Hello,

We run a fleet of light picking arms in our own parts warehouses, and we build and repair them ourselves. We need a hollow-shaft joint actuator: a self-contained powered joint that takes supply and commands and turns the next link. We expect to use about 1,500 a year, counting replacements.

Each joint must give 42 N·m for as long as the arm asks for it, 91 N·m when starting and stopping, and 48 rpm when lightly loaded. A typical job is 10 kg held 0.4 m from the axis. The next link hangs on the output alone and can tilt it with 100 N·m. Play at the output should stay under one arc minute. The joint must know its angle at switch-on, even if somebody has turned the arm by hand; a 3.6 V backup line is available.

Our fixed links take twelve M3 screws on an 84 mm circle, on a face 90 mm across that nothing may overhang. Output links take sixteen M3 on a 62 mm circle, on a face 70 mm across. A cable bundle 13 mm thick must pass through the middle. Please stay under 80 mm long, connectors included, and under 1.5 kg.

The supply is 48 V DC, with at most 500 W for one joint, and commands come over CAN. Both have to carry on to the next joint. There is also a 24 V stop loop: when it opens, the arm must not drop freely. We park the arms on a rest before cutting the power, so the joint need not hold without it.

The halls are dry, at 5 to 35 °C, with some cardboard dust. No grease may reach the goods. Most of our repair cost is waiting time, so we want to change electronics in our own workshop with hand tools, without opening the gear.

This is a premium product for us. We will pay for accuracy and easy repair.

# The design

**A gear with a hole through it**

The 13 mm bundle decides the layout. I give it a 14.5 mm bore in a tube 19 mm outside, and everything else has to fit between that tube and 45 mm radius. A 40 mm motor beside the tube would reach 9.5 + 40 = 49.5 mm and overhang the link. So the motor is a frameless ring round the tube, on a hollow shaft with a 20 mm bore, 0.5 mm clear all round.

A planetary gear needs a hollow sun of at least 20 mm. At 9:1 per stage its ring is eight suns across, 160 mm. Three stages of about 4.3:1 would fit the diameter, but each stage adds its own gears and carrier to the length, and each mesh adds play. A strain wave gear does the reduction in one stage with many teeth engaged, so I take that.

The ratio follows from motor and supply. The motor gives 0.93 N·m continuously at 8.4 A and 2.7 N·m peak, at 0.111 N·m/A. I assume 70 % efficiency in the gear and 0.06 N·m of drag.

- At 51:1, 42 N·m asks 42 / (51 × 0.7) + 0.06 = 1.24 N·m. Too much.
- At 101:1, 48 rpm is 508 rad/s at the motor. Reckoned roughly, as for a DC motor, that makes 0.111 × 508 = 56 V, above the supply.
- At 81:1, the motor needs 0.80 N·m continuously and 1.66 N·m at 91 N·m, and 48 rpm makes about 45 V.

So it is 81: a flexspline of 160 teeth, held still, in a ring gear of 162 teeth that is the output. The module is 0.3.

The flexspline is a hat with an outward brim, not a cup. A cup's floor would close the space that I want for the front shaft bearing. With the hat, the housing's nose reaches inside the barrel and carries that bearing there, which shortens the joint. The barrel is 0.3 mm thick. At 91 N·m its shear is 91,000 / (2π × 24.6² × 0.3) = 80 MPa. The diaphragm is 0.25 mm, to keep the bending at the knee down; I estimate 225 MPa there, still to be tested. The shear beside the knee is then a little higher than in the barrel, 91,000 / (2π × 26.3² × 0.25) = 84 MPa. The part is 42CrMo4, bored while its wall is thick, then skimmed and hobbed on an expanding mandrel and peened. The ring gear is the same steel. Its teeth run right through, so they can be broached.

**Carrying the next link**

Two ball bearings of 70 mm bore would be 90 mm across and 20 mm deep together, with no metal left for screws on 84 mm. One crossed roller bearing does it: 44 rollers of 5 mm on a 70.5 mm circle, between 100Cr6 races. Half of them face each way, so 100 N·m loads the worst roller with 4 × 100 / (22 × 0.0705) / sin 45° = 365 N. Over 3.9 mm of contact that is about 1,200 MPa, well below the 4,000 MPa at which raceways dent.

The races are joint structure as well. The output screws pass the flange and the ring gear and thread into the inner race. On the fixed side, screws pass the outer race and the brim into the housing. At 91 N·m each of the sixteen output screws sees 91 / 0.031 / 16 = 183 N across it. At a friction of 0.12 that asks 1.5 kN of clamping from each, and an M3 of class 8.8 gives about 2 kN, so friction at the clamped faces takes it. Two dowels only locate the stack.

**Keeping a rigid cam centred**

The cam on the motor shaft lifts the teeth 0.28 mm each way. They engage 0.43 mm deep at the two lobes and pass 0.13 mm clear between them. The cam has no floating coupling, which saves length, but every fit between it and the ring gear then counts. I press both pilots of the brim, leave 0.01 mm at the ring gear's and the bearing plate's spigots, and hold these to IT6. Seats turned in different chuckings must run true within 0.025 mm. I expect a few joints in a thousand to bind at the run-in and need matching again.

Two pressed dowels will not meet holes reamed apart, so housing and brim are reamed together and remain a pair.

At 1,500 a year I turn and mill the housing, plate and cover from 6061. Castings would need tools, and the seats would still have to be machined.

**Reading two shafts from one board**

The output's angle has to reach the rear, where the electronics are. The output flange and the cable tube are one aluminium piece, so the tube carries the angle there. It ends in a 17 × 23 × 4 mm bearing in the cover. One magnet ring sits on the tube and one on the motor shaft, and a single board reads both. The output's reader wants a 0.4 mm gap, set by a shim under its hub. A counter on the backup line follows turns made by hand.

An external drive would send motor and encoder wires for every joint through the bundle. I put the driver inside, so supply and bus are chained, with thin wires for the stop loop and the backup line beside them. Its six transistors give their heat to the cover through a silicone pad. Two power connectors in parallel and two CAN sockets face rearward. The stop loop lights an optocoupler. When it goes dark the upper transistors are locked off and the controller shorts the windings through the lower ones, so the arm should sink slowly.

Grease is held by a lip seal at the output, one on the motor shaft, one between shaft and tube, and O-rings at the clamped faces. The tube's seal runs on a hardened sleeve, because aluminium would wear.

**Putting it together and opening it again**

The flexspline goes on the empty housing, and the dowel holes are reamed. Seal, front bearing and stator follow, then the main bearing. The shaft enters from the front through the toothed mouth, since the cam must never pass the diaphragm. Rotor, rear bearing, bearing plate and the motor's encoder ring go on from the rear. The ring gear slides over the oval teeth, then the tube passes through. The output's encoder ring, both boards and the cover come last.

For service, four screws free the cover. Two plugs and four more screws free the driver, and three the encoder board. The gear stays shut. The phase leads turn up to their plug in a half turn of 5.3 mm radius with hardly any slack, so that plug needs care. Work on the gear is a bench job, because the rotor hub is pressed on.

**Against the brief**

- 42 N·m continuous: met on motor torque, 0.80 of 0.93 N·m. The winding temperature is to be tested on a real link.
- 91 N·m: met on motor torque, 1.66 of 2.7 N·m. Gear strength and life are to be tested. With the fixed link behind, three screws and two dowels pass the torque from the gear to the housing; the dowels alone would see 91 / 0.084 = 1.08 kN each, or 153 MPa in shear.
- 10 kg at 0.4 m: met for the load alone, 39 N·m, which leaves just under 3 N·m of the continuous torque for the link's own weight. Centred at 0.2 m, that is a link of 1.4 kg; I still need the mass of yours.
- 48 rpm: to be tested. 45 V of 48 leaves little margin, so at best it holds for light loads only. If the motor falls short, it needs a winding with fewer turns.
- 500 W: to be tested. 91 N·m at 48 rpm would take 1.66 × 407 = 680 W at the motor shaft alone, so the controller must lower the speed at high torque and keep the joint's draw under 500 W. That limit isn't in the model yet.
- Tilting, 100 N·m: met at the rollers. With the fixed link in front, its screws clamp the bearing too. With the link behind, only three screws hold the bearing to the housing, and one can see 100 / 0.087 = 1.15 kN; that is to be tested.
- Play under one arc minute: to be tested.
- Angle at switch-on: met. Within one turn the output's ring is absolute; the count of whole turns needs the backup line live.
- Output link: met, sixteen M3 on 62 mm, face 70 mm. The threads begin 10 mm below the face, so the screws must be long enough.
- Fixed link: nothing overhangs the 90 mm face. From the rear all twelve threads are free, three of them only 4.5 mm deep, but screw heads must be 4.5 mm across to pass the body, and the link must open wider than its 79 mm. From the front only nine places are free, and the link needs recesses for three screw heads. Whether your links allow either stays open until you tell me.
- Bundle: met, 14.5 mm bore.
- Length: met, 71.9 mm over the power connectors, without the plugs that go into them. If you count those too, they have 8.1 mm, which is to be checked. The cover's back is at 66.5 mm, and its hump over the stop relay must stay under 80 mm too.
- Mass: met, about 1.3 of 1.5 kg, before the relay and its hump.
- Supply and CAN chained: met. The connectors carry 15 A continuously, which this joint and all later ones share. That is 15 × 48 = 720 W, less than two joints at 500 W, so the arm's total draw has to be worked out; above 720 W it needs a second feed. The fuse and a clamp for braking energy have to be in the arm, as the joint has neither.
- Stop loop: missed as yet, and slow sinking is to be tested. It works only while the supply is on, and it is a single channel, not a rated safety function. So before release the driver needs a relay whose resting contacts short the windings, held open only while the stop loop and the supply are both live, and the cover needs a hump over it, as only 3.8 mm is free above the board; the model below has neither yet. Still to be worked out are the current that the contacts must carry when the windings are shorted at full speed, the relay that bears it, and its room on the board. No joint goes into an arm until 42 N·m has been seen to sink slowly with either of them cut, both from rest and on the move.
- Grease: sealed at each way out; to be tested.
- Dust: to be tested. The connector windows are open, so fine dust can reach the boards. This is the weak side of easy plugging, so before release the boards need a protective coating or the windows a gasket.
- 5 to 35 °C: to be tested, the windings at the warm end and the grease's drag at the cold one.
- Electronics changed with hand tools: met for the exchange itself, but the cover and both boards are closed rings, so the arm's plugs and the cable bundle must be drawn out first; a new encoder board must be calibrated afterwards.
- Cost: not costed.

design.py (build123d, millimetres) builds the pieces and their assembly, and ends with product, the parts list, where each made piece names the folder of its shop programs. Part 1 of 2:

FILE: design.py
"""Hollow-shaft strain wave joint actuator: 90 mm, ratio 81, two encoders, no brake.

Round pieces are drawn about Z, which runs from the output face (z = 0) to the rear.
Sections list (diameter, z) corners; a third number is a chamfer, a negative one a radius.
Angles and x, y places are as seen from the rear, with the cover screws on the diagonals.
"""
import math

from build123d import *


# ---- Outside
RING_D = 90
OUTPUT_D = 70
BODY_D = 79
BORE_D = 14.5
FLANGE_BACK = 3.5
SPLINE_BACK = 10
RACE_FRONT = 11.5
RACE_BACK = 28
BRIM_BACK = 31
SHOULDER = 41
SEAM = 53.5
REAR = 66.5
TUBE_END = 63.5
EDGE = 0.3  # broken edge
BEVEL = 0.15  # at the mouths of the bolt holes
LEAD = 0.5  # lead-in of a seat
RING_ROLL = 16
OUTPUT_ROLL = 5.5

# ---- Mounting faces: M3 bolts, ISO 273 clearance
BOLT_D = 3
BOLT_HOLE = 3.5
OUTPUT_PCD = 62
OUTPUT_BOLTS = [(k + 0.5) * 360 / 16 for k in range(16)]
OUTPUT_THREAD = 6  # depth in the inner race
RING_PCD = 84
RING_BOLTS = range(0, 360, 30)
RING_SCREWS = range(90, 450, 120)
RING_SCREW_L = 25
POCKETS = range(0, 360, 90)
POCKET_W = 6.5
POCKET_DEPTH = 1.6
POCKET_MOUTH_R = 1.5
FLANGE_SCREW_L = 12
FLANGE_HEAD_D = 4.4
FLANGE_HEAD_H = 1
FLANGE_SCREW_SINK = 4.6
FLANGE_SCREW_HOLE = 3.2

# ---- Pilots, dowels and O-rings at the clamped faces
SLIP = 0.03  # clearance of a pilot, off the spigot
SNUG = 0.01  # the same where it centres the gear or a bearing
BOND = 0.05  # gap of a bonded seat
GRIP = 0.01  # interference under a bearing or dowel, and at both pilots of the flexspline's brim
RUN_OUT = 0.025  # between the seats and pilots that centre the cam in the ring gear, from one chucking to the next
FLANGE_PILOT = 56
SPLINE_PILOT = 54
RACE_PILOT = 78
BRIM_PILOT = 76
PILOT_L = 1.5
FLANGE_PILOT_END = FLANGE_BACK + 1
SPLINE_MOUTH = 0.2  # chamfer that clears the radius at the foot of the flange's short pilot
CORD = 1
GLAND_W = 1.3
GLAND_DEPTH = 0.8
DOWEL_D = 3
DOWEL_L = 12
DOWEL_SLIP = 3.02
DOWEL_LOOSE = 3.1  # in the races, which grow in the quench and are only clocked
OUTPUT_DOWELS = (135, 315)
OUTPUT_DOWEL_Z = 1.8
FLANGE_DOWEL_DEPTH = 2.4
RACE_DOWEL_DEPTH = 4.5
RING_DOWELS = (15, 195)
RING_DOWEL_Z = 24
RING_DOWEL_DEPTH = 5
RING_DOWEL_DRILL = 2.8  # in the housing, until the brim is pressed on and the reamer goes through both

# ---- Crossed roller bearing
ROLLER_PCD = 70.5
ROLLER_Z = 20
ROLLER_D = 5
ROLLER_L = 4.8
ROLLERS = 44  # a full complement: 0.7 mm of the circle stays free
VEE = (ROLLER_D + 0.01) / math.sqrt(2)  # from the roller circle to a raceway's apex
RELIEF_W = 1  # groove in the apex, for the grinding wheel
RELIEF_DEPTH = 0.1
RACE_BORE = 71
INNER_RACE_BACK = 25.5
PLUG_D = 8
PLUG_ANGLE = 45
PLUG_FOOT_R = 27.2
PLUG_END_R = OUTPUT_D / 2 - 0.1  # just under the race's land
PIN_R = 29.4
PIN_D = 2
PIN_L = 12
PIN_HOLE_DEPTH = PIN_L + 1
PIN_HOLE_BAND = (-0.007, 0.01)  # always under the m6 pin
PUNCH_HOLE = 1.2  # the pin is knocked out through it

# ---- Output seal
OUTPUT_SEAL_D = 77
OUTPUT_SEAL_W = 3.5
OUTPUT_SEAL_Z = RACE_FRONT + 0.3
SEAL_FIELD = (72.6, 75.4, 0.15)  # the sunk band in its face: inside, outside, depth
SEAL_RIBS = 16
SEAL_RIB_W = 0.4

# ---- Strain wave gear, size 20
MODULE = 0.3
FLEX_TEETH = 160
SPLINE_TEETH = FLEX_TEETH + 2
RATIO = SPLINE_TEETH // (SPLINE_TEETH - FLEX_TEETH)  # the flexspline is held
RATED_TORQUE = 42  # N m, at this ratio
PEAK_TORQUE = 91
PEAK_RPM = 48
PRESSURE_ANGLE = 14.5  # of the hob; shifted, the flanks stand at 23 degrees
SHIFT = 4.3
WAVE = 0.28  # how far the cam lifts the teeth at the balls
FLEX_ROOT = MODULE * (FLEX_TEETH + 2 * SHIFT - 2.5)
FLEX_TIP = 50.9  # stub teeth
WAVE_BEARING_D = 49
FLEX_BORE = WAVE_BEARING_D - GRIP
FLEX_WALL = 0.3
FLEX_FRONT = FLANGE_PILOT_END + 0.5
FLEX_TEETH_BACK = 14.3
FLEX_RUN_OUT = FLEX_TEETH_BACK + 1.2
DIAPHRAGM = RACE_BACK - PILOT_L
DIAPHRAGM_T = 0.25  # thinner than the barrel, so that the knee bends with 225 MPa
FLEX_KNEE_R = 1.5
FLEX_FOOT_R = 1  # where the diaphragm meets the brim
SPLINE_GAP = [(50.6, 0.6), (50.8, 0.435), (51.55, 0.105)]  # diameter and width of a tooth gap, from its mouth to its root; the teeth engage 1.4 modules
SPLINE_TIP = SPLINE_GAP[0][0]
SPLINE_TEETH_FRONT = FLANGE_PILOT_END + GLAND_DEPTH
SPLINE_TEETH_BACK = 14
CAM_D = 35.5
CAM_FRONT = FLEX_FRONT
WAVE_BEARING_Z = CAM_FRONT + 1.5
WAVE_BEARING_W = 7.2
WAVE_BALL_D = 4.5
WAVE_BALLS = 22
WAVE_PITCH = (CAM_D + WAVE_BEARING_D) / 2
CAM_BACK = WAVE_BEARING_Z + WAVE_BEARING_W
WAVE_MIDDLE = WAVE_BEARING_Z + WAVE_BEARING_W / 2
# The barrel cones: it lifts 0.37 at its mouth and 0.21 behind the teeth. So these are crowned: z, and how far tips and flanks are sunk there
CROWN = [(FLEX_FRONT, 0.13), (WAVE_MIDDLE, 0), (FLEX_TEETH_BACK, 0.08)]
CAM_GROOVE_D = 34
CAM_GROOVE_W = 0.75
CAM_RING = (CAM_GROOVE_D, 38.6, 0.65, 3)  # bore, outside, thickness, gap

# ---- Bearings and seals: bore, outside, width
FRONT_BEARING = (30, 42, 7)  # ISO 15, 6806
REAR_BEARING = (25, 32, 4)  # ISO 15, 6705
TUBE_BEARING = (17, 23, 4)  # ISO 15, 6703
SHAFT_SEAL = (35, 42, 4)
TUBE_SEAL = (22, 28, 4)
FRONT_BEARING_Z = 20
REAR_BEARING_Z = 38
TUBE_BEARING_Z = TUBE_END - TUBE_BEARING[2]
SNAP_RING_Z = FRONT_BEARING_Z + FRONT_BEARING[2]
SNAP_GROOVE_D = 43.2
SNAP_GROOVE_W = 1.6
SNAP_RING = (38.6, SNAP_GROOVE_D, 1.5, 6)  # bore, outside, thickness, gap
COVER_GROOVE_D = 23.7
COVER_GROOVE_W = 1.1
COVER_RING = (20.2, COVER_GROOVE_D, 1, 4)
WASHER_Z = REAR_BEARING_Z + REAR_BEARING[2]
WASHER_OD = 31.6
WASHER_ID = 28.4
WASHER_T = 0.4
WASHER_HIGH = 1.6  # 3.0 when free

# ---- Tube, motor shaft and rotor hub
TUBE_D = 19
SLEEVE_BORE = 19.5
SLEEVE_GRIP = 0.04
SLEEVE_BACK = FLANGE_PILOT_END + 6
TUBE_STEP = 48.4
TUBE_THREAD = (18, 0.5, TUBE_STEP + 0.9, 52.4)  # diameter, pitch, from, to
JOURNAL_D = TUBE_BEARING[0] - SNUG  # slides out of its bearing when the cover comes off
NECK_D = 16.2  # clear of the output's reader chip
NECK_FRONT = 54.4
NECK_BACK = 59
SHAFT_BORE = 20
SHAFT_RECESS_D = 25
SHAFT_RECESS_BACK = FRONT_BEARING_Z - 1
SHAFT_COLLAR_D = 38
SHAFT_COLLAR_BACK = CAM_BACK + 0.8
SHAFT_RELIEF_Z = WASHER_Z + 1.5
SHAFT_RELIEF_D = 22.9
SHAFT_END = 47.6
SHAFT_THREAD = (24, 0.75, SHAFT_RELIEF_Z + 1.2, SHAFT_END)
ABUTMENT_D = 33  # bears on the front bearing's inner ring
HUB_SEAT_D = 27
HUB_GRIP = 0.06  # 0.035 at 100 C
KNURL_L = 3
HUB_COLLAR_D = 43
HUB_COLLAR_T = 1.5
HUB_WEB_BACK = 36.5
HUB_RIM_BORE = 37

# ---- Frameless motor, 18 slots and 20 poles
STATOR_D = 67
STATOR_BORE = 49
STACK_Z = 33.5
STACK_L = 14
END_TURNS = 3
SLOTS = 18
POLES = 20
YOKE_T = 2
TOOTH_W = 4
SHOE_T = 1.2
SLOT_MOUTH = 1.6
COIL_W = 8.4
AIR_GAP = 0.45
ROTOR_BORE = 40
ROTOR_Z = STACK_Z - 0.5
ROTOR_L = STACK_L + 1
MAGNET_T = 2
WINDING_BACK = STACK_Z + STACK_L + END_TURNS

# ---- Inside the housing
NOSE_D = 46.5
NOSE_FRONT = 15
NOSE_RIB_BORE = 39.5
WALL_FRONT = 27.5
WALL_BACK = 29.5
WINDING_ROOM_D = 65

# ---- Bearing plate
PLATE_D = 76
PLATE_HUB_D = 35.5
PLATE_HUB_FRONT = 37.5
PLATE_BORE = 28.6
DISH_D = 49.6
DISH_BORE = 46.8
DISH_FRONT = 48.6
DISH_FLOOR = 49.8
PLATE_FRONT = 52
PLATE_BACK = 55.6
PLATE_PCD = 71.5
PLATE_SCREWS = (5, 90, 180, 250)  # out of step, so that the plate fits one way only
SMALL_SCREW_D = 2
SMALL_SCREW_L = 6  # for the plate and the driver alike
SMALL_SCREW_HOLE = 2.2
POST_PCD = 64
POSTS = (30, 105, 210, 340)
POST_D = 5
LEAD_NOTCH = (-8, 15.5)  # x bounds of the notch that takes the motor's leads, plugs and all, from the side
LEAD_NOTCH_R = 25.2  # its floor
WELL = (7, 16)  # under each electrolytic capacitor: across and along
WELL_FLOOR = 53

# ---- Encoders
MOTOR_TRACKS = 37  # between an iC-MU200's tracks of 32 and 31 pole pairs, 40.7 and 32.7 across
MASTER_TRACK = 26.1  # the outer of an iC-MU's two tracks
OUTPUT_TRACKS = MASTER_TRACK - 3.6  # between them
MOTOR_RING = (30.6, 44)
OUTPUT_RING = (17, 28)
MAGNET_RING_T = 1.4
READER_H = 0.9
MOTOR_RING_Z = PLATE_BACK - READER_H - 0.6 - MAGNET_RING_T  # 0.6 from its chip
OUTPUT_RING_Z = PLATE_BACK - READER_H - 0.4 - MAGNET_RING_T  # 0.4 from its chip
SHIM = (TUBE_THREAD[0], 22, 0.5)  # picked from 0.1 to 1 to set that 0.4, which is gauged from the plate's back
CARRIER_T = 1
LIP_T = 0.8  # round each ring
LIP_H = 1.2
SPANNER_SLOT = 3  # two in each lip
MOTOR_CARRIER_Z = DISH_FLOOR + 0.6
MOTOR_CARRIER_NOSE_D = 27.4
MOTOR_CARRIER_THREAD = (*SHAFT_THREAD[:2], SHAFT_RELIEF_Z + 0.5, SHAFT_END + 0.8)
OUTPUT_CARRIER_Z = TUBE_STEP + SHIM[2]
OUTPUT_CARRIER_NOSE_D = 21
OUTPUT_CARRIER_THREAD = (*TUBE_THREAD[:2], OUTPUT_CARRIER_Z + 0.9, TUBE_THREAD[3])
OUTPUT_CARRIER_BORE = TUBE_THREAD[0] + 0.2  # at both ends of that thread
THREAD_CLEAR = 0.4  # of a bore that passes over a thread
ENCODER_BOARD_D = 50
ENCODER_BOARD_BORE = 17.6
ENCODER_BOARD_T = 1
ENCODER_PCD = 56
ENCODER_SCREWS = (88, 190, 325)
ENCODER_EAR_W = 6
ENCODER_SCREW_L = 4  # ends inside the plate, clear of the windings

# ---- Driver
MEZZANINE_H = 3
MEZZANINE_AT = (18, -7.5)
DRIVER_Z = PLATE_BACK + ENCODER_BOARD_T + MEZZANINE_H
DRIVER_T = 1.6
DRIVER_TOP = DRIVER_Z + DRIVER_T
DRIVER_D = 74.6
DRIVER_BORE = 27.5
FET_COLUMNS = (-31.2, -22.5)  # high side, low side
FET_ROWS = (8, 0, -8)  # phases U, V, W
FET_SIZE = (6, 5.2, 1)
PAD_SIZE = (14, 21.5, 2)
PAD_CORNER = 1
PAD_SQUEEZE = 0.4
PAD_X = sum(FET_COLUMNS) / 2
BULK_ANGLES = (5, 130)  # the two electrolytic capacitors that lie under the board
BULK_PCD = 57.6
BULK_D = 6.3
BULK_L = 11
BULK_PITCH = 2.5
BULK_LEAD_D = 0.5
BULK_REACH = BULK_L / 2 + 2  # from its middle to its holes
BULK_PIN_HOLE = 0.8
BAY = (-10, 14, -22)  # x bounds and inner edge of the cut-out in which the phase plug lies
BAY_CORNER = 0.5
PHASE_Y = -28.5
PHASE_PITCH = 3.5
PHASE_TAIL = (1.6, 4)  # the pins that lie on the board: diameter, length
PHASE_BODY = (9, 11.9, 5.2)  # Amass MR30PB
PHASE_Z = DRIVER_TOP + PHASE_TAIL[0] / 2
PHASE_PLUG_L = 5.5
PHASE_PLUG_NOSE = 6
PHASE_LEAD_D = 1.7
PHASE_LOOP_X = 6.5  # middle of the half turn in which the leads come up from the windings
PHASE_EXIT = (-5, -28, 1.8)  # x and y where they leave the end turns, and their pitch there
THERMISTOR_MOUTH = (12, -19.3)
THERMISTOR_BODY = (4.25, 4, 2.9)  # JST SH, side entry
THERMISTOR_PLUG_L = 2
THERMISTOR_PLUG_NOSE = 3
THERMISTOR_LEAD_D = 0.7
THERMISTOR_BEND = 2.5
PLUG_GRIP = 0.04

# ---- Rear cover and what shows in it
COVER_PCD = 72
COVER_SCREWS = range(45, 405, 90)
COVER_SCREW_D = 2.5
COVER_SCREW_L = 16
COVER_SCREW_HOLE = 2.7
COVER_SINK_D = 4.7
COVER_SINK_DEPTH = 2.6
COVER_CEILING = REAR - 1.5
COVER_OPENING = 19
COVER_RELIEF_D = 21.4  # clear of the tube bearing's inner ring
COVER_SEAT_D = TUBE_BEARING[1] - GRIP
COVER_BOSS_D = 26
COVER_BOSS_FRONT = TUBE_BEARING_Z - COVER_GROOVE_W - 0.8
LOBE_R = 3.3  # round each cover screw
CUTTER_R = 2.2  # inside corners of the cover
WINDOW_R = 1
COVER_EDGE = 0.2  # broken edge of the windows and holes in the rear face
POWER_WINDOW = [(1.4, 34), (15.2, 29.9), (17.3, 23.8), (26, 15.9), (20.9, 9.7), (11.8, 16.8), (-2.6, 20.8)]
SIGNAL_WINDOW = [(22, 10), (29.3, 11.9), (30.7, 5.6), (29.8, 3.6), (29.8, -3.3), (23.3, -3.3), (23.3, 4.4)]
ENABLE_WINDOW = [(22.2, -15), (28.6, -15), (28.6, -20), (22.2, -20)]
LAMP_HOLES = [(15.6, -23.9), (-16, -28.6)]
LAMP_HOLE_D = 2
POWER_ANGLE = 73.5
POWER_R = 26.8
POWER_SPACING = 6.3
POWER_BODY = (10.2, 5.2, 10.7)  # Amass XT30UPB-M
POWER_PITCH = 5
POWER_PIN_HOLE = 1.8
CAN_SOCKETS = [(16.3, 19.1, -40), (21.2, 15.1, -40)]  # x, y, turn
CAN_BODY = (4.25, 3.2, 4.7)  # Molex PicoBlade, 2 ways
CAN_PITCH = 1.25
CAN_PINS_Y = -0.45
CAN_PIN_HOLE = 0.5
SIGNAL_SOCKETS = [(26.2, 8.2, 15), (26.6, 1, 0)]  # battery, RS-485
SIGNAL_BODY = (4, 2.9, 4.25)  # JST SH, 2 ways
SIGNAL_PITCH = 1
STOP_SOCKET = (25.5, -17.4, 0)
STOP_BODY = (5, *SIGNAL_BODY[1:])  # JST SH, 3 ways, so that the stop loop's 48 V plug fits no other socket

UP = (Align.CENTER, Align.CENTER, Align.MIN)
DOWN = (Align.CENTER, Align.CENTER, Align.MAX)


def polar(circle_d, angle):
    return circle_d / 2 * math.cos(math.radians(angle)), circle_d / 2 * math.sin(math.radians(angle))


def on_circle(circle_d, angles, z=0):
    """Places on a bolt circle, each with its x pointing outward."""
    return [Location((*polar(circle_d, a), z), a) for a in angles]


def section(corners):
    """Half section of a round piece, with its chamfers and radii."""
    with BuildSketch(Plane.XZ) as half:
        with BuildLine():
            Polyline([(d / 2, z) for d, z, *_ in corners], close=True)
        make_face()
        for d, z, *size in corners:
            if size:
                corner = half.vertices().sort_by_distance((d / 2, z, 0))[0]
                chamfer(corner, size[0]) if size[0] > 0 else fillet(corner, -size[0])
    return half.sketch


def raceway(land_d, way):
    """Corners of a 90 degree raceway, front to rear, sunk outward (way = 1) or inward (-1) from its land."""
    apex = ROLLER_PCD + way * 2 * VEE
    half, foot, floor = abs(apex - land_d) / 2, apex - way * RELIEF_W, apex + way * 2 * RELIEF_DEPTH
    side = [(land_d, half), (foot, RELIEF_W / 2), (floor, RELIEF_W / 2)]
    return [(d, ROLLER_Z - z) for d, z in side] + [(d, ROLLER_Z + z) for d, z in reversed(side)]


def sunk_by(z):
    """How far the crowned teeth lie under their highest place."""
    (z0, a), (z1, b) = CROWN[:2] if z < WAVE_MIDDLE else CROWN[1:]
    return a + (b - a) * (min(z, z1) - z0) / (z1 - z0)


def window(corners):
    with BuildSketch() as opening:
        with BuildLine():
            FilletPolyline(corners, radius=WINDOW_R, close=True)
        make_face()
    return opening.sketch


def lobed(d, lobe_r):
    """A disc that gives way to the four cover screws."""
    with BuildSketch() as disc:
        Circle(d / 2)
        with Locations(*on_circle(COVER_PCD, COVER_SCREWS)):
            Circle(lobe_r, mode=Mode.SUBTRACT)
        fillet([v for v in disc.vertices() if math.hypot(v.X, v.Y) > d / 2 - GRIP and abs(v.Y) > EDGE], CUTTER_R)
    return disc.sketch


# ================= Output side =================

FLANGE_SECTION = [
    (BORE_D, 0, LEAD), (OUTPUT_D, 0), (OUTPUT_D, FLANGE_BACK, EDGE), (FLANGE_PILOT - SLIP, FLANGE_BACK),
    (FLANGE_PILOT - SLIP, FLANGE_PILOT_END, EDGE), (SLEEVE_BORE + SLEEVE_GRIP, FLANGE_PILOT_END), (SLEEVE_BORE + SLEEVE_GRIP, SLEEVE_BACK),
    (TUBE_D, SLEEVE_BACK + 1), (TUBE_D, TUBE_STEP), (TUBE_THREAD[0], TUBE_STEP), (TUBE_THREAD[0], TUBE_THREAD[3] - LEAD), (JOURNAL_D, TUBE_THREAD[3]),
    (JOURNAL_D, NECK_FRONT), (NECK_D, NECK_FRONT + LEAD), (NECK_D, NECK_BACK - 1), (JOURNAL_D, NECK_BACK), (JOURNAL_D, TUBE_END, EDGE), (BORE_D, TUBE_END, EDGE)]


def flange_face():
    """The output face: four screw pockets bite into it, open to the rim with rounded mouths."""
    with BuildSketch() as face:
        Circle(OUTPUT_D / 2)
        with Locations(*on_circle(OUTPUT_PCD, POCKETS)):
            with Locations((POCKET_W / 2, 0)):
                SlotCenterToCenter(POCKET_W, POCKET_W, mode=Mode.SUBTRACT)
        fillet([v for v in face.vertices() if math.hypot(v.X, v.Y) > OUTPUT_D / 2 - EDGE and min(abs(v.X), abs(v.Y)) > EDGE], POCKET_MOUTH_R)
    return face.sketch


def flange_pockets():
    with BuildSketch() as pockets:
        Circle(OUTPUT_D / 2)
        add(flange_face(), mode=Mode.SUBTRACT)
    return pockets.sketch


def make_output_flange():
    """Flange and cable tube in one piece; the tube brings the output's angle to the rear encoder."""
    with BuildPart() as flange:
        revolve(section(FLANGE_SECTION), Axis.Z)
        extrude(flange_pockets(), POCKET_DEPTH, dir=(0, 0, 1), mode=Mode.SUBTRACT)
        chamfer(flange.faces().sort_by(Axis.Z)[0].outer_wire().edges(), EDGE)
        with Locations(*[p * Rot(180, 0, 0) for p in on_circle(OUTPUT_PCD, OUTPUT_BOLTS)]):
            CounterSinkHole(BOLT_HOLE / 2, BOLT_HOLE / 2 + BEVEL, counter_sink_angle=90)
        with Locations(*on_circle(OUTPUT_PCD, POCKETS)):
            Hole(FLANGE_SCREW_HOLE / 2)
            Cylinder(FLANGE_SCREW_SINK / 2, POCKET_DEPTH + FLANGE_HEAD_H, align=UP, mode=Mode.SUBTRACT)
        with Locations(*on_circle(OUTPUT_PCD, OUTPUT_DOWELS, FLANGE_BACK)):
            Hole(DOWEL_SLIP / 2, FLANGE_DOWEL_DEPTH)
    return flange.part


SLEEVE_SECTION = [(SLEEVE_BORE, FLANGE_PILOT_END, EDGE), (TUBE_SEAL[0], FLANGE_PILOT_END), (TUBE_SEAL[0], SLEEVE_BACK, LEAD), (SLEEVE_BORE, SLEEVE_BACK)]


def make_seal_sleeve():
    """A hard track on the aluminium tube, for the seal that turns with the motor."""
    with BuildPart() as sleeve:
        revolve(section(SLEEVE_SECTION), Axis.Z)
    return sleeve.part


SPLINE_SECTION = [
    (FLANGE_PILOT, FLANGE_BACK, SPLINE_MOUTH), (OUTPUT_D, FLANGE_BACK, EDGE), (OUTPUT_D, SPLINE_BACK, EDGE), (SPLINE_PILOT - SNUG, SPLINE_BACK),
    (SPLINE_PILOT - SNUG, SPLINE_TEETH_BACK, EDGE), (SPLINE_TIP, SPLINE_TEETH_BACK, EDGE), (SPLINE_TIP, SPLINE_TEETH_FRONT),
    (FLANGE_PILOT, SPLINE_TEETH_FRONT)]


def gear_outline(teeth, flank):
    """Corners of a ring of teeth (or tooth gaps) that stand outward; flank lists their diameter and width from foot to crest."""
    side = [(d, math.degrees(width / d)) for d, width in flank]
    one = [(d, -a) for d, a in side] + side[::-1]
    return [polar(d, k * 360 / teeth + a) for k in range(teeth) for d, a in one]


SPLINE_OUTLINE = gear_outline(SPLINE_TEETH, SPLINE_GAP)


def make_circular_spline():
    """The rigid ring gear, which is the output."""
    with BuildPart() as spline:
        revolve(section(SPLINE_SECTION), Axis.Z)
        with Locations(*on_circle(OUTPUT_PCD, OUTPUT_BOLTS)):
            Hole(BOLT_HOLE / 2)
        with Locations(*on_circle(OUTPUT_PCD, POCKETS)):
            Hole(FLANGE_SCREW_HOLE / 2)
        with Locations(*on_circle(OUTPUT_PCD, OUTPUT_DOWELS)):
            Hole((DOWEL_D - GRIP) / 2)
        with BuildSketch():
            Polygon(*SPLINE_OUTLINE, align=None)
        extrude(amount=SPLINE_TEETH_BACK, mode=Mode.SUBTRACT)
    return spline.part


INNER_RACE_SECTION = [
    (SPLINE_PILOT + 2 * GLAND_W, SPLINE_BACK), (OUTPUT_D, SPLINE_BACK, LEAD), *raceway(OUTPUT_D, -1), (OUTPUT_D, INNER_RACE_BACK, LEAD),
    (SPLINE_PILOT, INNER_RACE_BACK, EDGE), (SPLINE_PILOT, SPLINE_BACK + GLAND_DEPTH, EDGE), (SPLINE_PILOT + 2 * GLAND_W, SPLINE_BACK + GLAND_DEPTH)]


def make_inner_race():
    """Carries the output's threads; the rollers go in through its radial hole."""
    with BuildPart() as race:
        revolve(section(INNER_RACE_SECTION), Axis.Z)
        with Locations(*on_circle(OUTPUT_PCD, [*OUTPUT_BOLTS, *POCKETS], SPLINE_BACK)):
            Hole(BOLT_D / 2, OUTPUT_THREAD)
        with Locations(*on_circle(OUTPUT_PCD, OUTPUT_DOWELS, SPLINE_BACK)):
            Hole(DOWEL_LOOSE / 2, RACE_DOWEL_DEPTH)
        with BuildSketch(Plane((0, 0, ROLLER_Z), z_dir=(*polar(2, PLUG_ANGLE), 0))):
            Circle(PLUG_D / 2)
        extrude(amount=OUTPUT_D, mode=Mode.SUBTRACT)
        with Locations(*on_circle(2 * PIN_R, [PLUG_ANGLE], INNER_RACE_BACK)):
            CounterBoreHole(PUNCH_HOLE / 2, (PIN_D - GRIP) / 2, PIN_HOLE_DEPTH)
    return race.part


def make_loading_plug():
    """Closes the loading hole; its raceway is the inner race's own, ground with it. Drawn about the bearing's axis."""
    with BuildPart() as plug:
        with BuildSketch(Plane.YZ.offset(PLUG_FOOT_R)):
            with Locations((0, ROLLER_Z)):
                Circle((PLUG_D - SNUG) / 2)
        extrude(amount=PLUG_END_R - PLUG_FOOT_R)
        chamfer(plug.edges().sort_by(Axis.X)[0], EDGE)
        revolve(section(INNER_RACE_SECTION), Axis.Z, mode=Mode.INTERSECT)
        with Locations((PIN_R, 0)):
            Cylinder(PIN_D / 2, INNER_RACE_BACK, align=UP, mode=Mode.SUBTRACT)
    return plug.part


# ================= Fixed side =================

RACE_LEDGE = DIAPHRAGM - GLAND_DEPTH  # under the O-ring
OUTER_RACE_SECTION = [
    (OUTPUT_SEAL_D, RACE_FRONT, EDGE), (RING_D, RACE_FRONT, LEAD), (RING_D, RACE_BACK, EDGE), (RACE_PILOT, RACE_BACK, EDGE), (RACE_PILOT, RACE_LEDGE, -LEAD),
    (RACE_BORE, RACE_LEDGE, EDGE), *raceway(RACE_BORE, 1)[::-1], (RACE_BORE, OUTPUT_SEAL_Z + OUTPUT_SEAL_W, EDGE),
    (OUTPUT_SEAL_D, OUTPUT_SEAL_Z + OUTPUT_SEAL_W, -LEAD)]


def make_outer_race():
    with BuildPart() as race:
        revolve(section(OUTER_RACE_SECTION), Axis.Z)
        with Locations(*[p * Rot(180, 0, 0) for p in on_circle(RING_PCD, RING_BOLTS, RACE_FRONT)]):
            CounterSinkHole(BOLT_HOLE / 2, BOLT_HOLE / 2 + BEVEL, counter_sink_angle=90)
        with Locations(*on_circle(RING_PCD, RING_DOWELS, RACE_BACK)):
            Hole(DOWEL_LOOSE / 2, RING_DOWEL_DEPTH)
    return race.part


BARREL_D = FLEX_BORE + 2 * FLEX_WALL
FLEXSPLINE_SECTION = [
    (FLEX_BORE, FLEX_FRONT, 0.1), (FLEX_ROOT - 2 * sunk_by(FLEX_FRONT), FLEX_FRONT),
    *[(FLEX_TIP - 2 * sunk_by(z), z) for z in (FLEX_FRONT + LEAD, WAVE_MIDDLE, FLEX_TEETH_BACK)], (BARREL_D, FLEX_RUN_OUT), (BARREL_D, DIAPHRAGM, -FLEX_KNEE_R),
    (RACE_PILOT + GRIP, DIAPHRAGM, EDGE), (RACE_PILOT + GRIP, RACE_BACK), (RING_D, RACE_BACK, EDGE), (RING_D, BRIM_BACK, EDGE),
    (BRIM_PILOT + 2 * GLAND_W, BRIM_BACK), (BRIM_PILOT + 2 * GLAND_W, BRIM_BACK - GLAND_DEPTH), (BRIM_PILOT, BRIM_BACK - GLAND_DEPTH),
    (BRIM_PILOT, DIAPHRAGM + DIAPHRAGM_T, -FLEX_FOOT_R), (FLEX_BORE, DIAPHRAGM + DIAPHRAGM_T, -FLEX_KNEE_R - FLEX_WALL)]


def flex_tooth_width(d):
    """Thickness of the hobbed involute tooth at diameter d, over the balls."""
    rack = math.radians(PRESSURE_ANGLE)
    there = math.acos(MODULE * FLEX_TEETH * math.cos(rack) / d)
    return d * ((math.pi / 2 + 2 * SHIFT * math.tan(rack)) / FLEX_TEETH + math.tan(rack) - rack - math.tan(there) + there)


def flex_gap(z):
    """One tooth gap in section, from its root to just past the tips, as deep as the crown sinks it at z."""
    flank = [(d / 2 - sunk_by(z), (math.pi * d / FLEX_TEETH - flex_tooth_width(d)) / 2) for d in (FLEX_ROOT, FLEX_TIP + MODULE / 5)]
    with BuildSketch(Plane.XY.offset(z)) as gap:
        Polygon(*[(x, -y) for x, y in flank], *flank[::-1], align=None)
    return gap.sketch


def make_flexspline():
    # The thin hat is drawn round as it is cut, so its tips stand 0.15 into the ring gear's; the wave generator springs it oval, and it meshes at two zones only
    with BuildPart() as gap:
        loft([flex_gap(z) for z in (FLEX_FRONT, WAVE_MIDDLE, FLEX_TEETH_BACK, FLEX_RUN_OUT)], ruled=True)
    with BuildPart() as hat:
        revolve(section(FLEXSPLINE_SECTION), Axis.Z)
        with Locations(*on_circle(RING_PCD, RING_BOLTS, BRIM_BACK)):
            Hole(BOLT_HOLE / 2)
        with Locations(*on_circle(RING_PCD, RING_DOWELS, BRIM_BACK)):
            Hole((DOWEL_D - GRIP) / 2)
        with PolarLocations(0, FLEX_TEETH, 180 / FLEX_TEETH):
            add(gap.part, mode=Mode.SUBTRACT)
    return hat.part


SEAL_SEAT_BACK = NOSE_FRONT + SHAFT_SEAL[2]
HOUSING_SECTION = [
    (SHAFT_SEAL[1], NOSE_FRONT, LEAD), (NOSE_D, NOSE_FRONT, LEAD), (NOSE_D, WALL_FRONT, -1), (BRIM_PILOT + GRIP, WALL_FRONT, LEAD),
    (BRIM_PILOT + GRIP, BRIM_BACK), (RING_D, BRIM_BACK, EDGE), (RING_D, SHOULDER, EDGE), (BODY_D, SHOULDER, -LEAD), (BODY_D, SEAM, EDGE),
    (STATOR_D + BOND, SEAM, EDGE), (STATOR_D + BOND, STACK_Z), (WINDING_ROOM_D, STACK_Z), (WINDING_ROOM_D, WALL_BACK, -LEAD),
    (FRONT_BEARING[1], WALL_BACK, EDGE), (FRONT_BEARING[1], SNAP_RING_Z + SNAP_GROOVE_W), (SNAP_GROOVE_D, SNAP_RING_Z + SNAP_GROOVE_W),
    (SNAP_GROOVE_D, SNAP_RING_Z), (FRONT_BEARING[1], SNAP_RING_Z), (FRONT_BEARING[1], FRONT_BEARING_Z), (NOSE_RIB_BORE, FRONT_BEARING_Z),
    (NOSE_RIB_BORE, SEAL_SEAT_BACK), (SHAFT_SEAL[1], SEAL_SEAT_BACK)]
HOUSING_DOWEL_DEPTH = RING_DOWEL_Z + DOWEL_L - BRIM_BACK + 1
HOUSING_THREAD = 7


def make_motor_housing():
    """Holds the stator; its nose reaches into the flexspline with the front bearing and the grease seal."""
    with BuildPart() as housing:
        revolve(section(HOUSING_SECTION), Axis.Z)
        with Locations(*on_circle(RING_PCD, RING_BOLTS, SHOULDER)):
            CounterSinkHole(BOLT_D / 2, BOLT_HOLE / 2, counter_sink_angle=90)
        with Locations(*on_circle(RING_PCD, RING_DOWELS, BRIM_BACK)):
            Hole((DOWEL_D - GRIP) / 2, HOUSING_DOWEL_DEPTH)
        with Locations(*on_circle(COVER_PCD, COVER_SCREWS, SEAM)):
            Hole(COVER_SCREW_D / 2, HOUSING_THREAD)
        with Locations(*on_circle(PLATE_PCD, PLATE_SCREWS, SEAM)):
            Hole(SMALL_SCREW_D / 2, HOUSING_THREAD)
    return housing.part


PLATE_RIM = PLATE_D - 2 * SLIP
PLATE_SECTION = [
    (REAR_BEARING[1] + SNUG, PLATE_HUB_FRONT, LEAD), (PLATE_HUB_D, PLATE_HUB_FRONT, EDGE), (PLATE_HUB_D, DISH_FRONT, -LEAD), (DISH_D, DISH_FRONT, LEAD),
    (DISH_D, PLATE_FRONT, -LEAD), (STATOR_D + BOND - SNUG, PLATE_FRONT, EDGE), (STATOR_D + BOND - SNUG, SEAM), (PLATE_RIM, SEAM),
    (PLATE_RIM, PLATE_BACK, EDGE), (DISH_BORE, PLATE_BACK), (DISH_BORE, DISH_FLOOR, -LEAD), (PLATE_BORE, DISH_FLOOR, EDGE),
    (PLATE_BORE, WASHER_Z + WASHER_HIGH), (REAR_BEARING[1] + SNUG, WASHER_Z + WASHER_HIGH)]
NOTCH_R = LOBE_R + LEAD


def capacitor_wells():
    with BuildSketch(Plane.XY.offset(WELL_FLOOR)) as wells:
        with Locations(*on_circle(BULK_PCD, BULK_ANGLES)):
            with Locations((0, (BULK_L / 2 - BULK_REACH) / 2)):
                RectangleRounded(*WELL, CUTTER_R)
    return wells.sketch


def lead_notch():
    """Open to the plate's edge, so that the stator comes with its plugs on and the plate lifts off past them."""
    x0, x1 = LEAD_NOTCH
    with BuildSketch(Plane.XY.offset(PLATE_FRONT)) as notch:
        with Locations((x0, 0)):
            Rectangle(x1 - x0, RING_D / 2, align=(Align.MIN, Align.MAX))
        Circle(LEAD_NOTCH_R, mode=Mode.SUBTRACT)
        fillet(notch.vertices(), CUTTER_R)
    return notch.sketch


def make_bearing_plate():
    """Carries the rear bearing, and both boards on its back."""
    with BuildPart() as plate:
        revolve(section(PLATE_SECTION), Axis.Z)
        with Locations(*on_circle(POST_PCD, POSTS, PLATE_BACK)):
            Cylinder(POST_D / 2, DRIVER_Z - PLATE_BACK, align=UP)
            Hole(SMALL_SCREW_D / 2)
        with Locations(*on_circle(ENCODER_PCD, ENCODER_SCREWS)):
            Hole(SMALL_SCREW_D / 2)
        with Locations(*on_circle(PLATE_PCD, PLATE_SCREWS)):
            Hole(SMALL_SCREW_HOLE / 2)
        extrude(lobed(PLATE_RIM, NOTCH_R), DRIVER_Z, dir=(0, 0, 1), mode=Mode.INTERSECT)
        extrude(capacitor_wells(), PLATE_BACK - WELL_FLOOR, dir=(0, 0, 1), mode=Mode.SUBTRACT)
        extrude(lead_notch(), PLATE_BACK - PLATE_FRONT, dir=(0, 0, 1), mode=Mode.SUBTRACT)
    return plate.part


COVER_SECTION = [
    (COVER_SEAT_D, SEAM), (BODY_D, SEAM, EDGE), (BODY_D, REAR, LEAD), (COVER_OPENING, REAR, LEAD), (COVER_OPENING, COVER_CEILING + EDGE),
    (COVER_RELIEF_D, COVER_CEILING + EDGE), (COVER_RELIEF_D, TUBE_END), (COVER_SEAT_D, TUBE_END), (COVER_SEAT_D, TUBE_BEARING_Z),
    (COVER_GROOVE_D, TUBE_BEARING_Z), (COVER_GROOVE_D, TUBE_BEARING_Z - COVER_GROOVE_W), (COVER_SEAT_D, TUBE_BEARING_Z - COVER_GROOVE_W)]
PEDESTAL_W = PAD_SIZE[1] + 1
PEDESTAL_Z = DRIVER_TOP + FET_SIZE[2] + PAD_SIZE[2] - PAD_SQUEEZE


def cover_room(deep=False):
    """The cover's inside; deeper down it goes round the pedestal over the transistors."""
    with BuildSketch() as room:
        add(lobed(PLATE_D, LOBE_R))
        if deep:
            with Locations((PAD_X - PAD_SIZE[0] / 2, 0)):
                RectangleRounded(2 * PAD_SIZE[0], PEDESTAL_W, 1, mode=Mode.SUBTRACT)
            fillet([v for v in room.vertices() if v.X < PAD_X and abs(abs(v.Y) - PEDESTAL_W / 2) < GRIP], CUTTER_R)
    return room.sketch


def make_rear_cover():
    with BuildPart() as cover:
        revolve(section(COVER_SECTION), Axis.Z)
        for floor, deep, boss in ((COVER_BOSS_FRONT, False, False), (PEDESTAL_Z, False, True), (COVER_CEILING, True, True)):
            with BuildSketch(Plane.XY.offset(SEAM)):
                add(cover_room(deep))
                if boss:
                    Circle(COVER_BOSS_D / 2, mode=Mode.SUBTRACT)
            extrude(amount=floor - SEAM, mode=Mode.SUBTRACT)
        chamfer([e for e in cover.edges().filter_by(GeomType.CIRCLE) if abs(e.radius - COVER_SEAT_D / 2) < GRIP and e.arc_center.Z < COVER_BOSS_FRONT + GRIP], EDGE)
        with Locations(*on_circle(COVER_PCD, COVER_SCREWS, REAR)):
            CounterBoreHole(COVER_SCREW_HOLE / 2, COVER_SINK_D / 2, COVER_SINK_DEPTH)
        with BuildSketch(Plane.XY.offset(COVER_CEILING)):
            for corners in (POWER_WINDOW, SIGNAL_WINDOW, ENABLE_WINDOW):
                add(window(corners))
            with Locations(*LAMP_HOLES):
                Circle(LAMP_HOLE_D / 2)
        extrude(amount=REAR - COVER_CEILING, dir=(0, 0, 1), mode=Mode.SUBTRACT)
        mouths = [w for w in cover.faces().sort_by(Axis.Z)[-1].inner_wires() if w.distance_to((0, 0, REAR)) > COVER_BOSS_D / 2]
        chamfer([e for w in mouths for e in w.edges()], COVER_EDGE)
    return cover.part


# ================= Rotor =================

SHAFT_SECTION = [
    (TUBE_SEAL[1], CAM_FRONT, EDGE), (SHAFT_COLLAR_D, CAM_FRONT), (SHAFT_COLLAR_D, SHAFT_COLLAR_BACK, EDGE), (SHAFT_SEAL[0], SHAFT_COLLAR_BACK, -LEAD),
    (SHAFT_SEAL[0], FRONT_BEARING_Z - 1.5), (ABUTMENT_D, FRONT_BEARING_Z), (FRONT_BEARING[0] + GRIP, FRONT_BEARING_Z),
    (FRONT_BEARING[0] + GRIP, SNAP_RING_Z - EDGE, EDGE), (HUB_SEAT_D + HUB_GRIP, SNAP_RING_Z - EDGE), (HUB_SEAT_D + HUB_GRIP, REAR_BEARING_Z, EDGE),
    (REAR_BEARING[0] + GRIP, REAR_BEARING_Z), (REAR_BEARING[0] + GRIP, SHAFT_RELIEF_Z, EDGE), (SHAFT_RELIEF_D, SHAFT_RELIEF_Z), (SHAFT_RELIEF_D, SHAFT_THREAD[2]),
    (SHAFT_THREAD[0], SHAFT_THREAD[2]), (SHAFT_THREAD[0], SHAFT_END, LEAD), (SHAFT_BORE, SHAFT_END), (SHAFT_BORE, SHAFT_RECESS_BACK, LEAD),
    (SHAFT_RECESS_D, SHAFT_RECESS_BACK, -LEAD), (SHAFT_RECESS_D, CAM_FRONT + TUBE_SEAL[2]), (TUBE_SEAL[1], CAM_FRONT + TUBE_SEAL[2])]


def oval(d):
    """Half axes of a circle of diameter d that the cam has sprung oval."""
    return d / 2 + WAVE, d / 2 - WAVE


def make_motor_shaft():
    """Hollow shaft with the wave generator's elliptical cam at its front."""
    with BuildPart() as shaft:
        revolve(section(SHAFT_SECTION), Axis.Z)
        with BuildSketch(Plane.XY.offset(CAM_FRONT)):
            Circle(SHAFT_COLLAR_D)
            Ellipse(*oval(CAM_D + GRIP), mode=Mode.SUBTRACT)
        extrude(amount=CAM_BACK - CAM_FRONT, mode=Mode.SUBTRACT)
        chamfer(shaft.edges().filter_by(GeomType.ELLIPSE).group_by(Axis.Z)[0], EDGE)
        with BuildSketch(Plane.XY.offset(WAVE_BEARING_Z)):
            Circle(SHAFT_COLLAR_D / 2)
            Circle(CAM_GROOVE_D / 2, mode=Mode.SUBTRACT)
        extrude(amount=-CAM_GROOVE_W, mode=Mode.SUBTRACT)
    return shaft.part


ROTOR_HUB_SECTION = [
    (HUB_SEAT_D, SNAP_RING_Z, LEAD), (ABUTMENT_D, SNAP_RING_Z, EDGE), (ABUTMENT_D, ROTOR_Z - HUB_COLLAR_T, -LEAD), (HUB_COLLAR_D, ROTOR_Z - HUB_COLLAR_T, EDGE),
    (HUB_COLLAR_D, ROTOR_Z), (ROTOR_BORE - BOND, ROTOR_Z), (ROTOR_BORE - BOND, ROTOR_Z + ROTOR_L, LEAD), (HUB_RIM_BORE, ROTOR_Z + ROTOR_L, EDGE),
    (HUB_RIM_BORE, HUB_WEB_BACK, -LEAD), (HUB_SEAT_D, HUB_WEB_BACK, EDGE)]


def make_rotor_hub():
    """Pressed on the shaft, it clamps the front bearing and carries the bonded magnet rotor."""
    with BuildPart() as hub:
        revolve(section(ROTOR_HUB_SECTION), Axis.Z)
    return hub.part


def ring_seat(ring_d, gap, z):
    """Corners of the lip round an encoder ring, from the hub's rim to the ring's seat."""
    return [(ring_d + 2 * LIP_T, z + LIP_H), (ring_d + gap, z + LIP_H), (ring_d + gap, z)]


def spanner_slots(z):
    with BuildSketch(Plane.XY.offset(z)) as slots:
        Rectangle(DISH_D, SPANNER_SLOT)
    return slots.sketch


MOTOR_CARRIER_SECTION = [
    (REAR_BEARING[0] + GRIP + SNUG, WASHER_Z, EDGE), (MOTOR_CARRIER_NOSE_D, WASHER_Z), (MOTOR_CARRIER_NOSE_D, MOTOR_CARRIER_Z, -LEAD),
    (MOTOR_RING[1] + 2 * LIP_T, MOTOR_CARRIER_Z, EDGE), *ring_seat(MOTOR_RING[1], BOND, MOTOR_RING_Z), (MOTOR_RING[0], MOTOR_RING_Z),
    (MOTOR_RING[0], MOTOR_CARRIER_Z + CARRIER_T), (SHAFT_THREAD[0] + THREAD_CLEAR, MOTOR_CARRIER_Z + CARRIER_T), (SHAFT_THREAD[0] + THREAD_CLEAR, MOTOR_CARRIER_THREAD[3]),
    (SHAFT_THREAD[0], MOTOR_CARRIER_THREAD[3]), (SHAFT_THREAD[0], MOTOR_CARRIER_THREAD[2]), (REAR_BEARING[0] + GRIP + SNUG, MOTOR_CARRIER_THREAD[2])]


def make_motor_encoder_hub():
    """A nut on the shaft's end, centred by the journal; it clamps the rear bearing. A tube spanner turns it, while a mandrel holds the shaft by its recess."""
    with BuildPart() as hub:
        revolve(section(MOTOR_CARRIER_SECTION), Axis.Z)
        extrude(spanner_slots(MOTOR_RING_Z), LIP_H, mode=Mode.SUBTRACT)
    return hub.part


OUTPUT_CARRIER_SECTION = [
    (OUTPUT_CARRIER_BORE, OUTPUT_CARRIER_Z), (OUTPUT_CARRIER_NOSE_D, OUTPUT_CARRIER_Z, EDGE), (OUTPUT_CARRIER_NOSE_D, OUTPUT_RING_Z - CARRIER_T),
    (OUTPUT_RING[1] + 2 * LIP_T, OUTPUT_RING_Z - CARRIER_T, EDGE), *ring_seat(OUTPUT_RING[1], 2 * BOND, OUTPUT_RING_Z), (OUTPUT_CARRIER_BORE, OUTPUT_RING_Z),
    (OUTPUT_CARRIER_BORE, OUTPUT_CARRIER_THREAD[3]), (TUBE_THREAD[0], OUTPUT_CARRIER_THREAD[3]), (TUBE_THREAD[0], OUTPUT_CARRIER_THREAD[2]),
    (OUTPUT_CARRIER_BORE, OUTPUT_CARRIER_THREAD[2])]


def make_output_encoder_hub():
    """A nut on the tube, screwed down on the shim; it backs the output's ring, which the tube centres."""
    with BuildPart() as hub:
        revolve(section(OUTPUT_CARRIER_SECTION), Axis.Z)
        extrude(spanner_slots(OUTPUT_RING_Z), LIP_H, mode=Mode.SUBTRACT)
    return hub.part


# ================= Boards and pad =================

POWER_PLACES = [Rot(0, 0, POWER_ANGLE) * Pos(POWER_R, side * POWER_SPACING / 2) for side in (1, -1)]
FET_PLACES = [Pos(x, y) for y in FET_ROWS for x in FET_COLUMNS]
BULK_PLACES = [p * Pos(0, -BULK_REACH) for p in on_circle(BULK_PCD, BULK_ANGLES)]  # between each capacitor's holes

def driver_outline():
    with BuildSketch() as outline:
        add(lobed(DRIVER_D, NOTCH_R))
        Circle(DRIVER_BORE / 2, mode=Mode.SUBTRACT)
        with Locations((BAY[0], BAY[2])):
            RectangleRounded(BAY[1] - BAY[0], DRIVER_D / 2, BAY_CORNER, align=(Align.MIN, Align.MAX), mode=Mode.SUBTRACT)
    return outline.sketch


def make_driver_board():
    with BuildPart() as board:
        extrude(driver_outline(), DRIVER_T)
        with Locations(*on_circle(POST_PCD, POSTS)):
            Hole(SMALL_SCREW_HOLE / 2)
        with Locations(*POWER_PLACES):
            with GridLocations(POWER_PITCH, 0, 2, 1):
                Hole(POWER_PIN_HOLE / 2)
        with Locations(*[Location((x, y), turn) * Pos(side * CAN_PITCH / 2, CAN_PINS_Y) for x, y, turn in CAN_SOCKETS for side in (1, -1)]):
            Hole(CAN_PIN_HOLE / 2)
        with Locations(*BULK_PLACES):
            with GridLocations(BULK_PITCH, 0, 2, 1):
                Hole(BULK_PIN_HOLE / 2)
    return board.part


def encoder_outline():
    """A full ring: it is also the lid over both turning magnet rings."""
    with BuildSketch() as outline:
        Circle(ENCODER_BOARD_D / 2)
        with Locations(*on_circle(ENCODER_PCD - 2 * ENCODER_EAR_W, ENCODER_SCREWS)):
            SlotCenterToCenter(2 * ENCODER_EAR_W, ENCODER_EAR_W)
        fillet([v for v in outline.vertices() if math.hypot(v.X, v.Y) < ENCODER_BOARD_D / 2 + EDGE and abs(v.Y) > EDGE], 1)
        Circle(ENCODER_BOARD_BORE / 2, mode=Mode.SUBTRACT)
    return outline.sketch


def make_encoder_board():
    with BuildPart() as board:
        extrude(encoder_outline(), ENCODER_BOARD_T)
        with Locations(*on_circle(ENCODER_PCD, ENCODER_SCREWS)):
            Hole(SMALL_SCREW_HOLE / 2)
    return board.part


def make_thermal_pad():
    with BuildPart() as pad:
        with BuildSketch():
            RectangleRounded(PAD_SIZE[0], PAD_SIZE[1], PAD_CORNER)
        extrude(amount=PAD_SIZE[2])
    return pad.part


# ================= Bought parts =================

def make_cap_screw(d, length, head_d, head_h, key):
    with BuildPart() as screw:
        Cylinder(head_d / 2, head_h, align=UP)
        chamfer(screw.edges().group_by(Axis.Z)[-1], head_h / 10)
        Cylinder(d / 2, length, align=DOWN)
        chamfer(screw.edges().group_by(Axis.Z)[0], d / 10)
        with BuildSketch(Plane.XY.offset(head_h)):
            RegularPolygon(key / 2, 6, major_radius=False)
        extrude(amount=-0.55 * d, mode=Mode.SUBTRACT)
    return screw.part


def make_pin(d, length, lead):
    with BuildPart() as pin:
        Cylinder(d / 2, length, align=UP)
        chamfer(pin.edges().filter_by(GeomType.CIRCLE), lead)
    return pin.part


def make_ring(bore, outer, width, lead=0):
    with BuildPart() as ring:
        Cylinder(outer / 2, width, align=UP)
        Hole(bore / 2)
        if lead:
            chamfer(ring.edges().filter_by(GeomType.CIRCLE), lead)
    return ring.part


def ball_track(bore, outer):
    """Pitch circle and ball diameter of a thin deep-groove bearing."""
    return (bore + outer) / 2, (outer - bore) / 4


def make_bearing_inner(bore, outer, width):
    # The balls are drawn fast to the inner ring and without their cage
    pitch, ball = ball_track(bore, outer)
    with BuildPart() as ring:
        add(make_ring(bore, pitch - 0.7 * ball, width, 0.2))
        with Locations((0, 0, width / 2)):
            with PolarLocations(pitch / 2, 16):
                Sphere(ball / 2, rotation=(0, 90, 0))
    return ring.part


def make_bearing_outer(bore, outer, width):
    """The grooved outer ring with its two sunk seals."""
    pitch, ball = ball_track(bore, outer)
    land, lip = pitch + 0.7 * ball, pitch - 0.7 * ball + 0.1
    with BuildPart() as ring:
        add(make_ring(land, outer, width, 0.2))
        with Locations((0, 0, width / 2)):
            Torus(pitch / 2, ball / 2 + GRIP, mode=Mode.SUBTRACT)
        with Locations((0, 0, 0.3), (0, 0, width - 0.7)):
            add(make_ring(lip, land, 0.4))
    return ring.part


def make_wave_bearing_inner():
    # The inner ring, sprung oval by the cam; balls and cage are drawn fast to it
    a, b = oval(WAVE_PITCH)
    with BuildPart() as bearing:
        with BuildSketch():
            Ellipse(*oval(WAVE_PITCH - 0.8 * WAVE_BALL_D))
            Ellipse(*oval(CAM_D), mode=Mode.SUBTRACT)
        extrude(amount=WAVE_BEARING_W)
        with Locations(*[(a * math.cos(t), b * math.sin(t), WAVE_BEARING_W / 2) for t in (math.tau * k / WAVE_BALLS for k in range(WAVE_BALLS))]):
            Sphere(WAVE_BALL_D / 2)
        with Locations((0, 0, WAVE_BEARING_W / 2 + 1)):
            add(make_ring(WAVE_PITCH - 1.2, WAVE_PITCH + 1.2, WAVE_BALL_D / 2))
    return bearing.part


def make_wave_bearing_outer():
    # Drawn round like the flexspline that it sits in, with its groove deeper by the cam's lift
    with BuildPart() as ring:
        add(make_ring(WAVE_PITCH + 0.9 * WAVE_BALL_D, WAVE_BEARING_D, WAVE_BEARING_W, 0.3))
        with Locations((0, 0, WAVE_BEARING_W / 2)):
            Torus(WAVE_PITCH / 2 + WAVE, WAVE_BALL_D / 2 + GRIP, mode=Mode.SUBTRACT)
    return ring.part


def make_lip_seal(bore, outer, width):
    # Closed back at z = 0, lip toward the grease; drawn as fitted, the free lip is 0.8 smaller
    h = outer - bore
    with BuildPart() as seal:
        revolve(section([(bore + 0.25 * h, 0), (outer, 0, 0.3), (outer, width, EDGE), (outer - 0.28 * h, width), (outer - 0.28 * h, 0.3 * width),
                         (bore + 0.42 * h, 0.3 * width), (bore + 0.28 * h, 0.85 * width), (bore + 0.15 * h, 0.85 * width), (bore, 0.65 * width)]), Axis.Z)
    return seal.part


def make_output_seal():
    inside, outside, depth = SEAL_FIELD
    with BuildPart() as seal:
        add(make_lip_seal(OUTPUT_D, OUTPUT_SEAL_D, OUTPUT_SEAL_W))
        with BuildSketch():
            Circle(outside / 2)
            Circle(inside / 2, mode=Mode.SUBTRACT)
            with PolarLocations((inside + outside) / 4, SEAL_RIBS):
                Rectangle(outside - inside, SEAL_RIB_W, mode=Mode.SUBTRACT)
        extrude(amount=depth, mode=Mode.SUBTRACT)
    return seal.part


def make_o_ring(bore):
    with BuildPart() as ring:
        Torus((bore + CORD) / 2, CORD / 2)
    return ring.part


def make_snap_ring(bore, outer, thickness, gap):
    with BuildPart() as ring:
        add(make_ring(bore, outer, thickness))
        Box(gap, outer, thickness, align=(Align.CENTER, Align.MAX, Align.MIN), mode=Mode.SUBTRACT)
    return ring.part


def make_wave_washer():
    # Drawn at its fitted height
    crest = (WASHER_HIGH - WASHER_T) / 2
    rims = [Edge.make_spline([(*polar(d, a), crest + crest * math.cos(math.radians(3 * a))) for a in range(0, 360, 10)], periodic=True) for d in (WASHER_ID, WASHER_OD)]
    with BuildPart() as washer:
        extrude(Face.make_surface_from_curves(*rims), amount=WASHER_T, dir=(0, 0, 1))
    return washer.part


def make_stator_stack():
    with BuildPart() as stack:
        with BuildSketch():
            Circle(STATOR_D / 2)
            Circle(STATOR_D / 2 - YOKE_T, mode=Mode.SUBTRACT)
            Circle(STATOR_BORE / 2 + SHOE_T)
            with PolarLocations((STATOR_D + STATOR_BORE) / 4 - 0.5, SLOTS):
                Rectangle((STATOR_D - STATOR_BORE) / 2 - 1, TOOTH_W)
            Circle(STATOR_BORE / 2, mode=Mode.SUBTRACT)
            with PolarLocations(STATOR_BORE / 2, SLOTS, 180 / SLOTS):
                Rectangle(3 * SHOE_T, SLOT_MOUTH, mode=Mode.SUBTRACT)
        extrude(amount=STACK_L)
    return stack.part


def make_stator_windings():
    # One coil on each tooth; the star's links and the thermistor between two coils are left out
    inner = STATOR_BORE / 2 + SHOE_T + 0.1
    with BuildPart() as coil:
        with BuildSketch(Plane.YZ.offset(inner)):
            with Locations((0, STACK_L / 2)):
                RectangleRounded(COIL_W, STACK_L + 2 * END_TURNS, END_TURNS - 0.5)
                Rectangle(TOOTH_W, STACK_L, mode=Mode.SUBTRACT)
        extrude(amount=STATOR_D / 2 - YOKE_T - 0.4 - inner)
    with BuildPart() as windings:
        with PolarLocations(0, SLOTS):
            add(coil.part)
    return windings.part


def make_magnet_rotor():
    outer = STATOR_BORE - 2 * AIR_GAP
    with BuildPart() as rotor:
        add(make_ring(ROTOR_BORE, outer, ROTOR_L))
        with PolarLocations(outer / 2, POLES):  # gaps between the magnets
            Box(2 * MAGNET_T, 1, ROTOR_L, align=UP, mode=Mode.SUBTRACT)
    return rotor.part


POWER_CUP = 6.5


def make_power_connector():
    """XT30 housing, keyed by its round end."""
    length, width, height = POWER_BODY
    with BuildPart() as housing:
        with BuildSketch() as outside:
            Rectangle(length, width)
            fillet(outside.vertices().group_by(Axis.X)[0], 2)
            fillet(outside.vertices().group_by(Axis.X)[-1], 0.7)
        extrude(amount=height)
        with BuildSketch(Plane.XY.offset(height)):
            offset(outside.sketch, -0.6)
        extrude(amount=-POWER_CUP, mode=Mode.SUBTRACT)
        with GridLocations(POWER_PITCH, 0, 2, 1):
            Hole(1)
    return housing.part


def make_power_contacts():
    top = POWER_BODY[2] - 0.8
    with BuildPart() as pins:
        with GridLocations(POWER_PITCH, 0, 2, 1):
            Cylinder(1, top, align=UP)
        fillet(pins.edges().group_by(Axis.Z)[-1], 0.6)
        with GridLocations(POWER_PITCH, 0, 2, 1):
            Cylinder(POWER_PIN_HOLE / 2 - 0.05, DRIVER_T + 1, align=DOWN)
            with Locations(*[Location((0, 0, top), turn) for turn in (0, 90)]):  # split crosswise, to spring
                Box(0.25, 2.2, 4, align=DOWN, mode=Mode.SUBTRACT)
    return pins.part


def make_socket(length, width, height, pitch, ways=2):
    """Upright socket with a keyway and a row of contacts."""
    with BuildPart() as socket:
        Box(length, width, height, align=UP)
        with Locations((0, 0, height)):
            Box(length - 1, width - 1, height - 1.2, align=DOWN, mode=Mode.SUBTRACT)
            with Locations((0, -width / 2)):
                Box(pitch, 1, 1.5, align=DOWN, mode=Mode.SUBTRACT)
        with GridLocations(pitch, 0, ways, 1):
            Box(0.3, 0.5, height - 1, align=UP)
    return socket.part


def make_side_socket(length, width, height, depth):
    """About the middle of its keyed mouth, which faces +x."""
    with BuildPart() as socket:
        Box(length, width, height, align=(Align.MAX, Align.CENTER, Align.CENTER))
        extrude(plug_nose(width, height, PLUG_GRIP), depth, dir=(-1, 0, 0), mode=Mode.SUBTRACT)
    return socket.part


def make_phase_socket():
    """It lies in the driver's cut-out with its back against the board's edge, and its three tails on the board."""
    with BuildPart() as socket:
        add(make_side_socket(*PHASE_BODY, PHASE_PLUG_NOSE))
        with BuildSketch(Plane.YZ.offset(-PHASE_BODY[0])):
            with GridLocations(PHASE_PITCH, 0, 3, 1):
                Circle(PHASE_TAIL[0] / 2)
        extrude(amount=-PHASE_TAIL[1])
    return socket.part


def plug_nose(width, height, less):
    with BuildSketch(Plane.YZ) as nose:
        Rectangle(width - 1.2 - less, height - 1.2 - less)
        chamfer(nose.vertices().group_by(Axis.Y)[0], height / 6)
    return nose.sketch
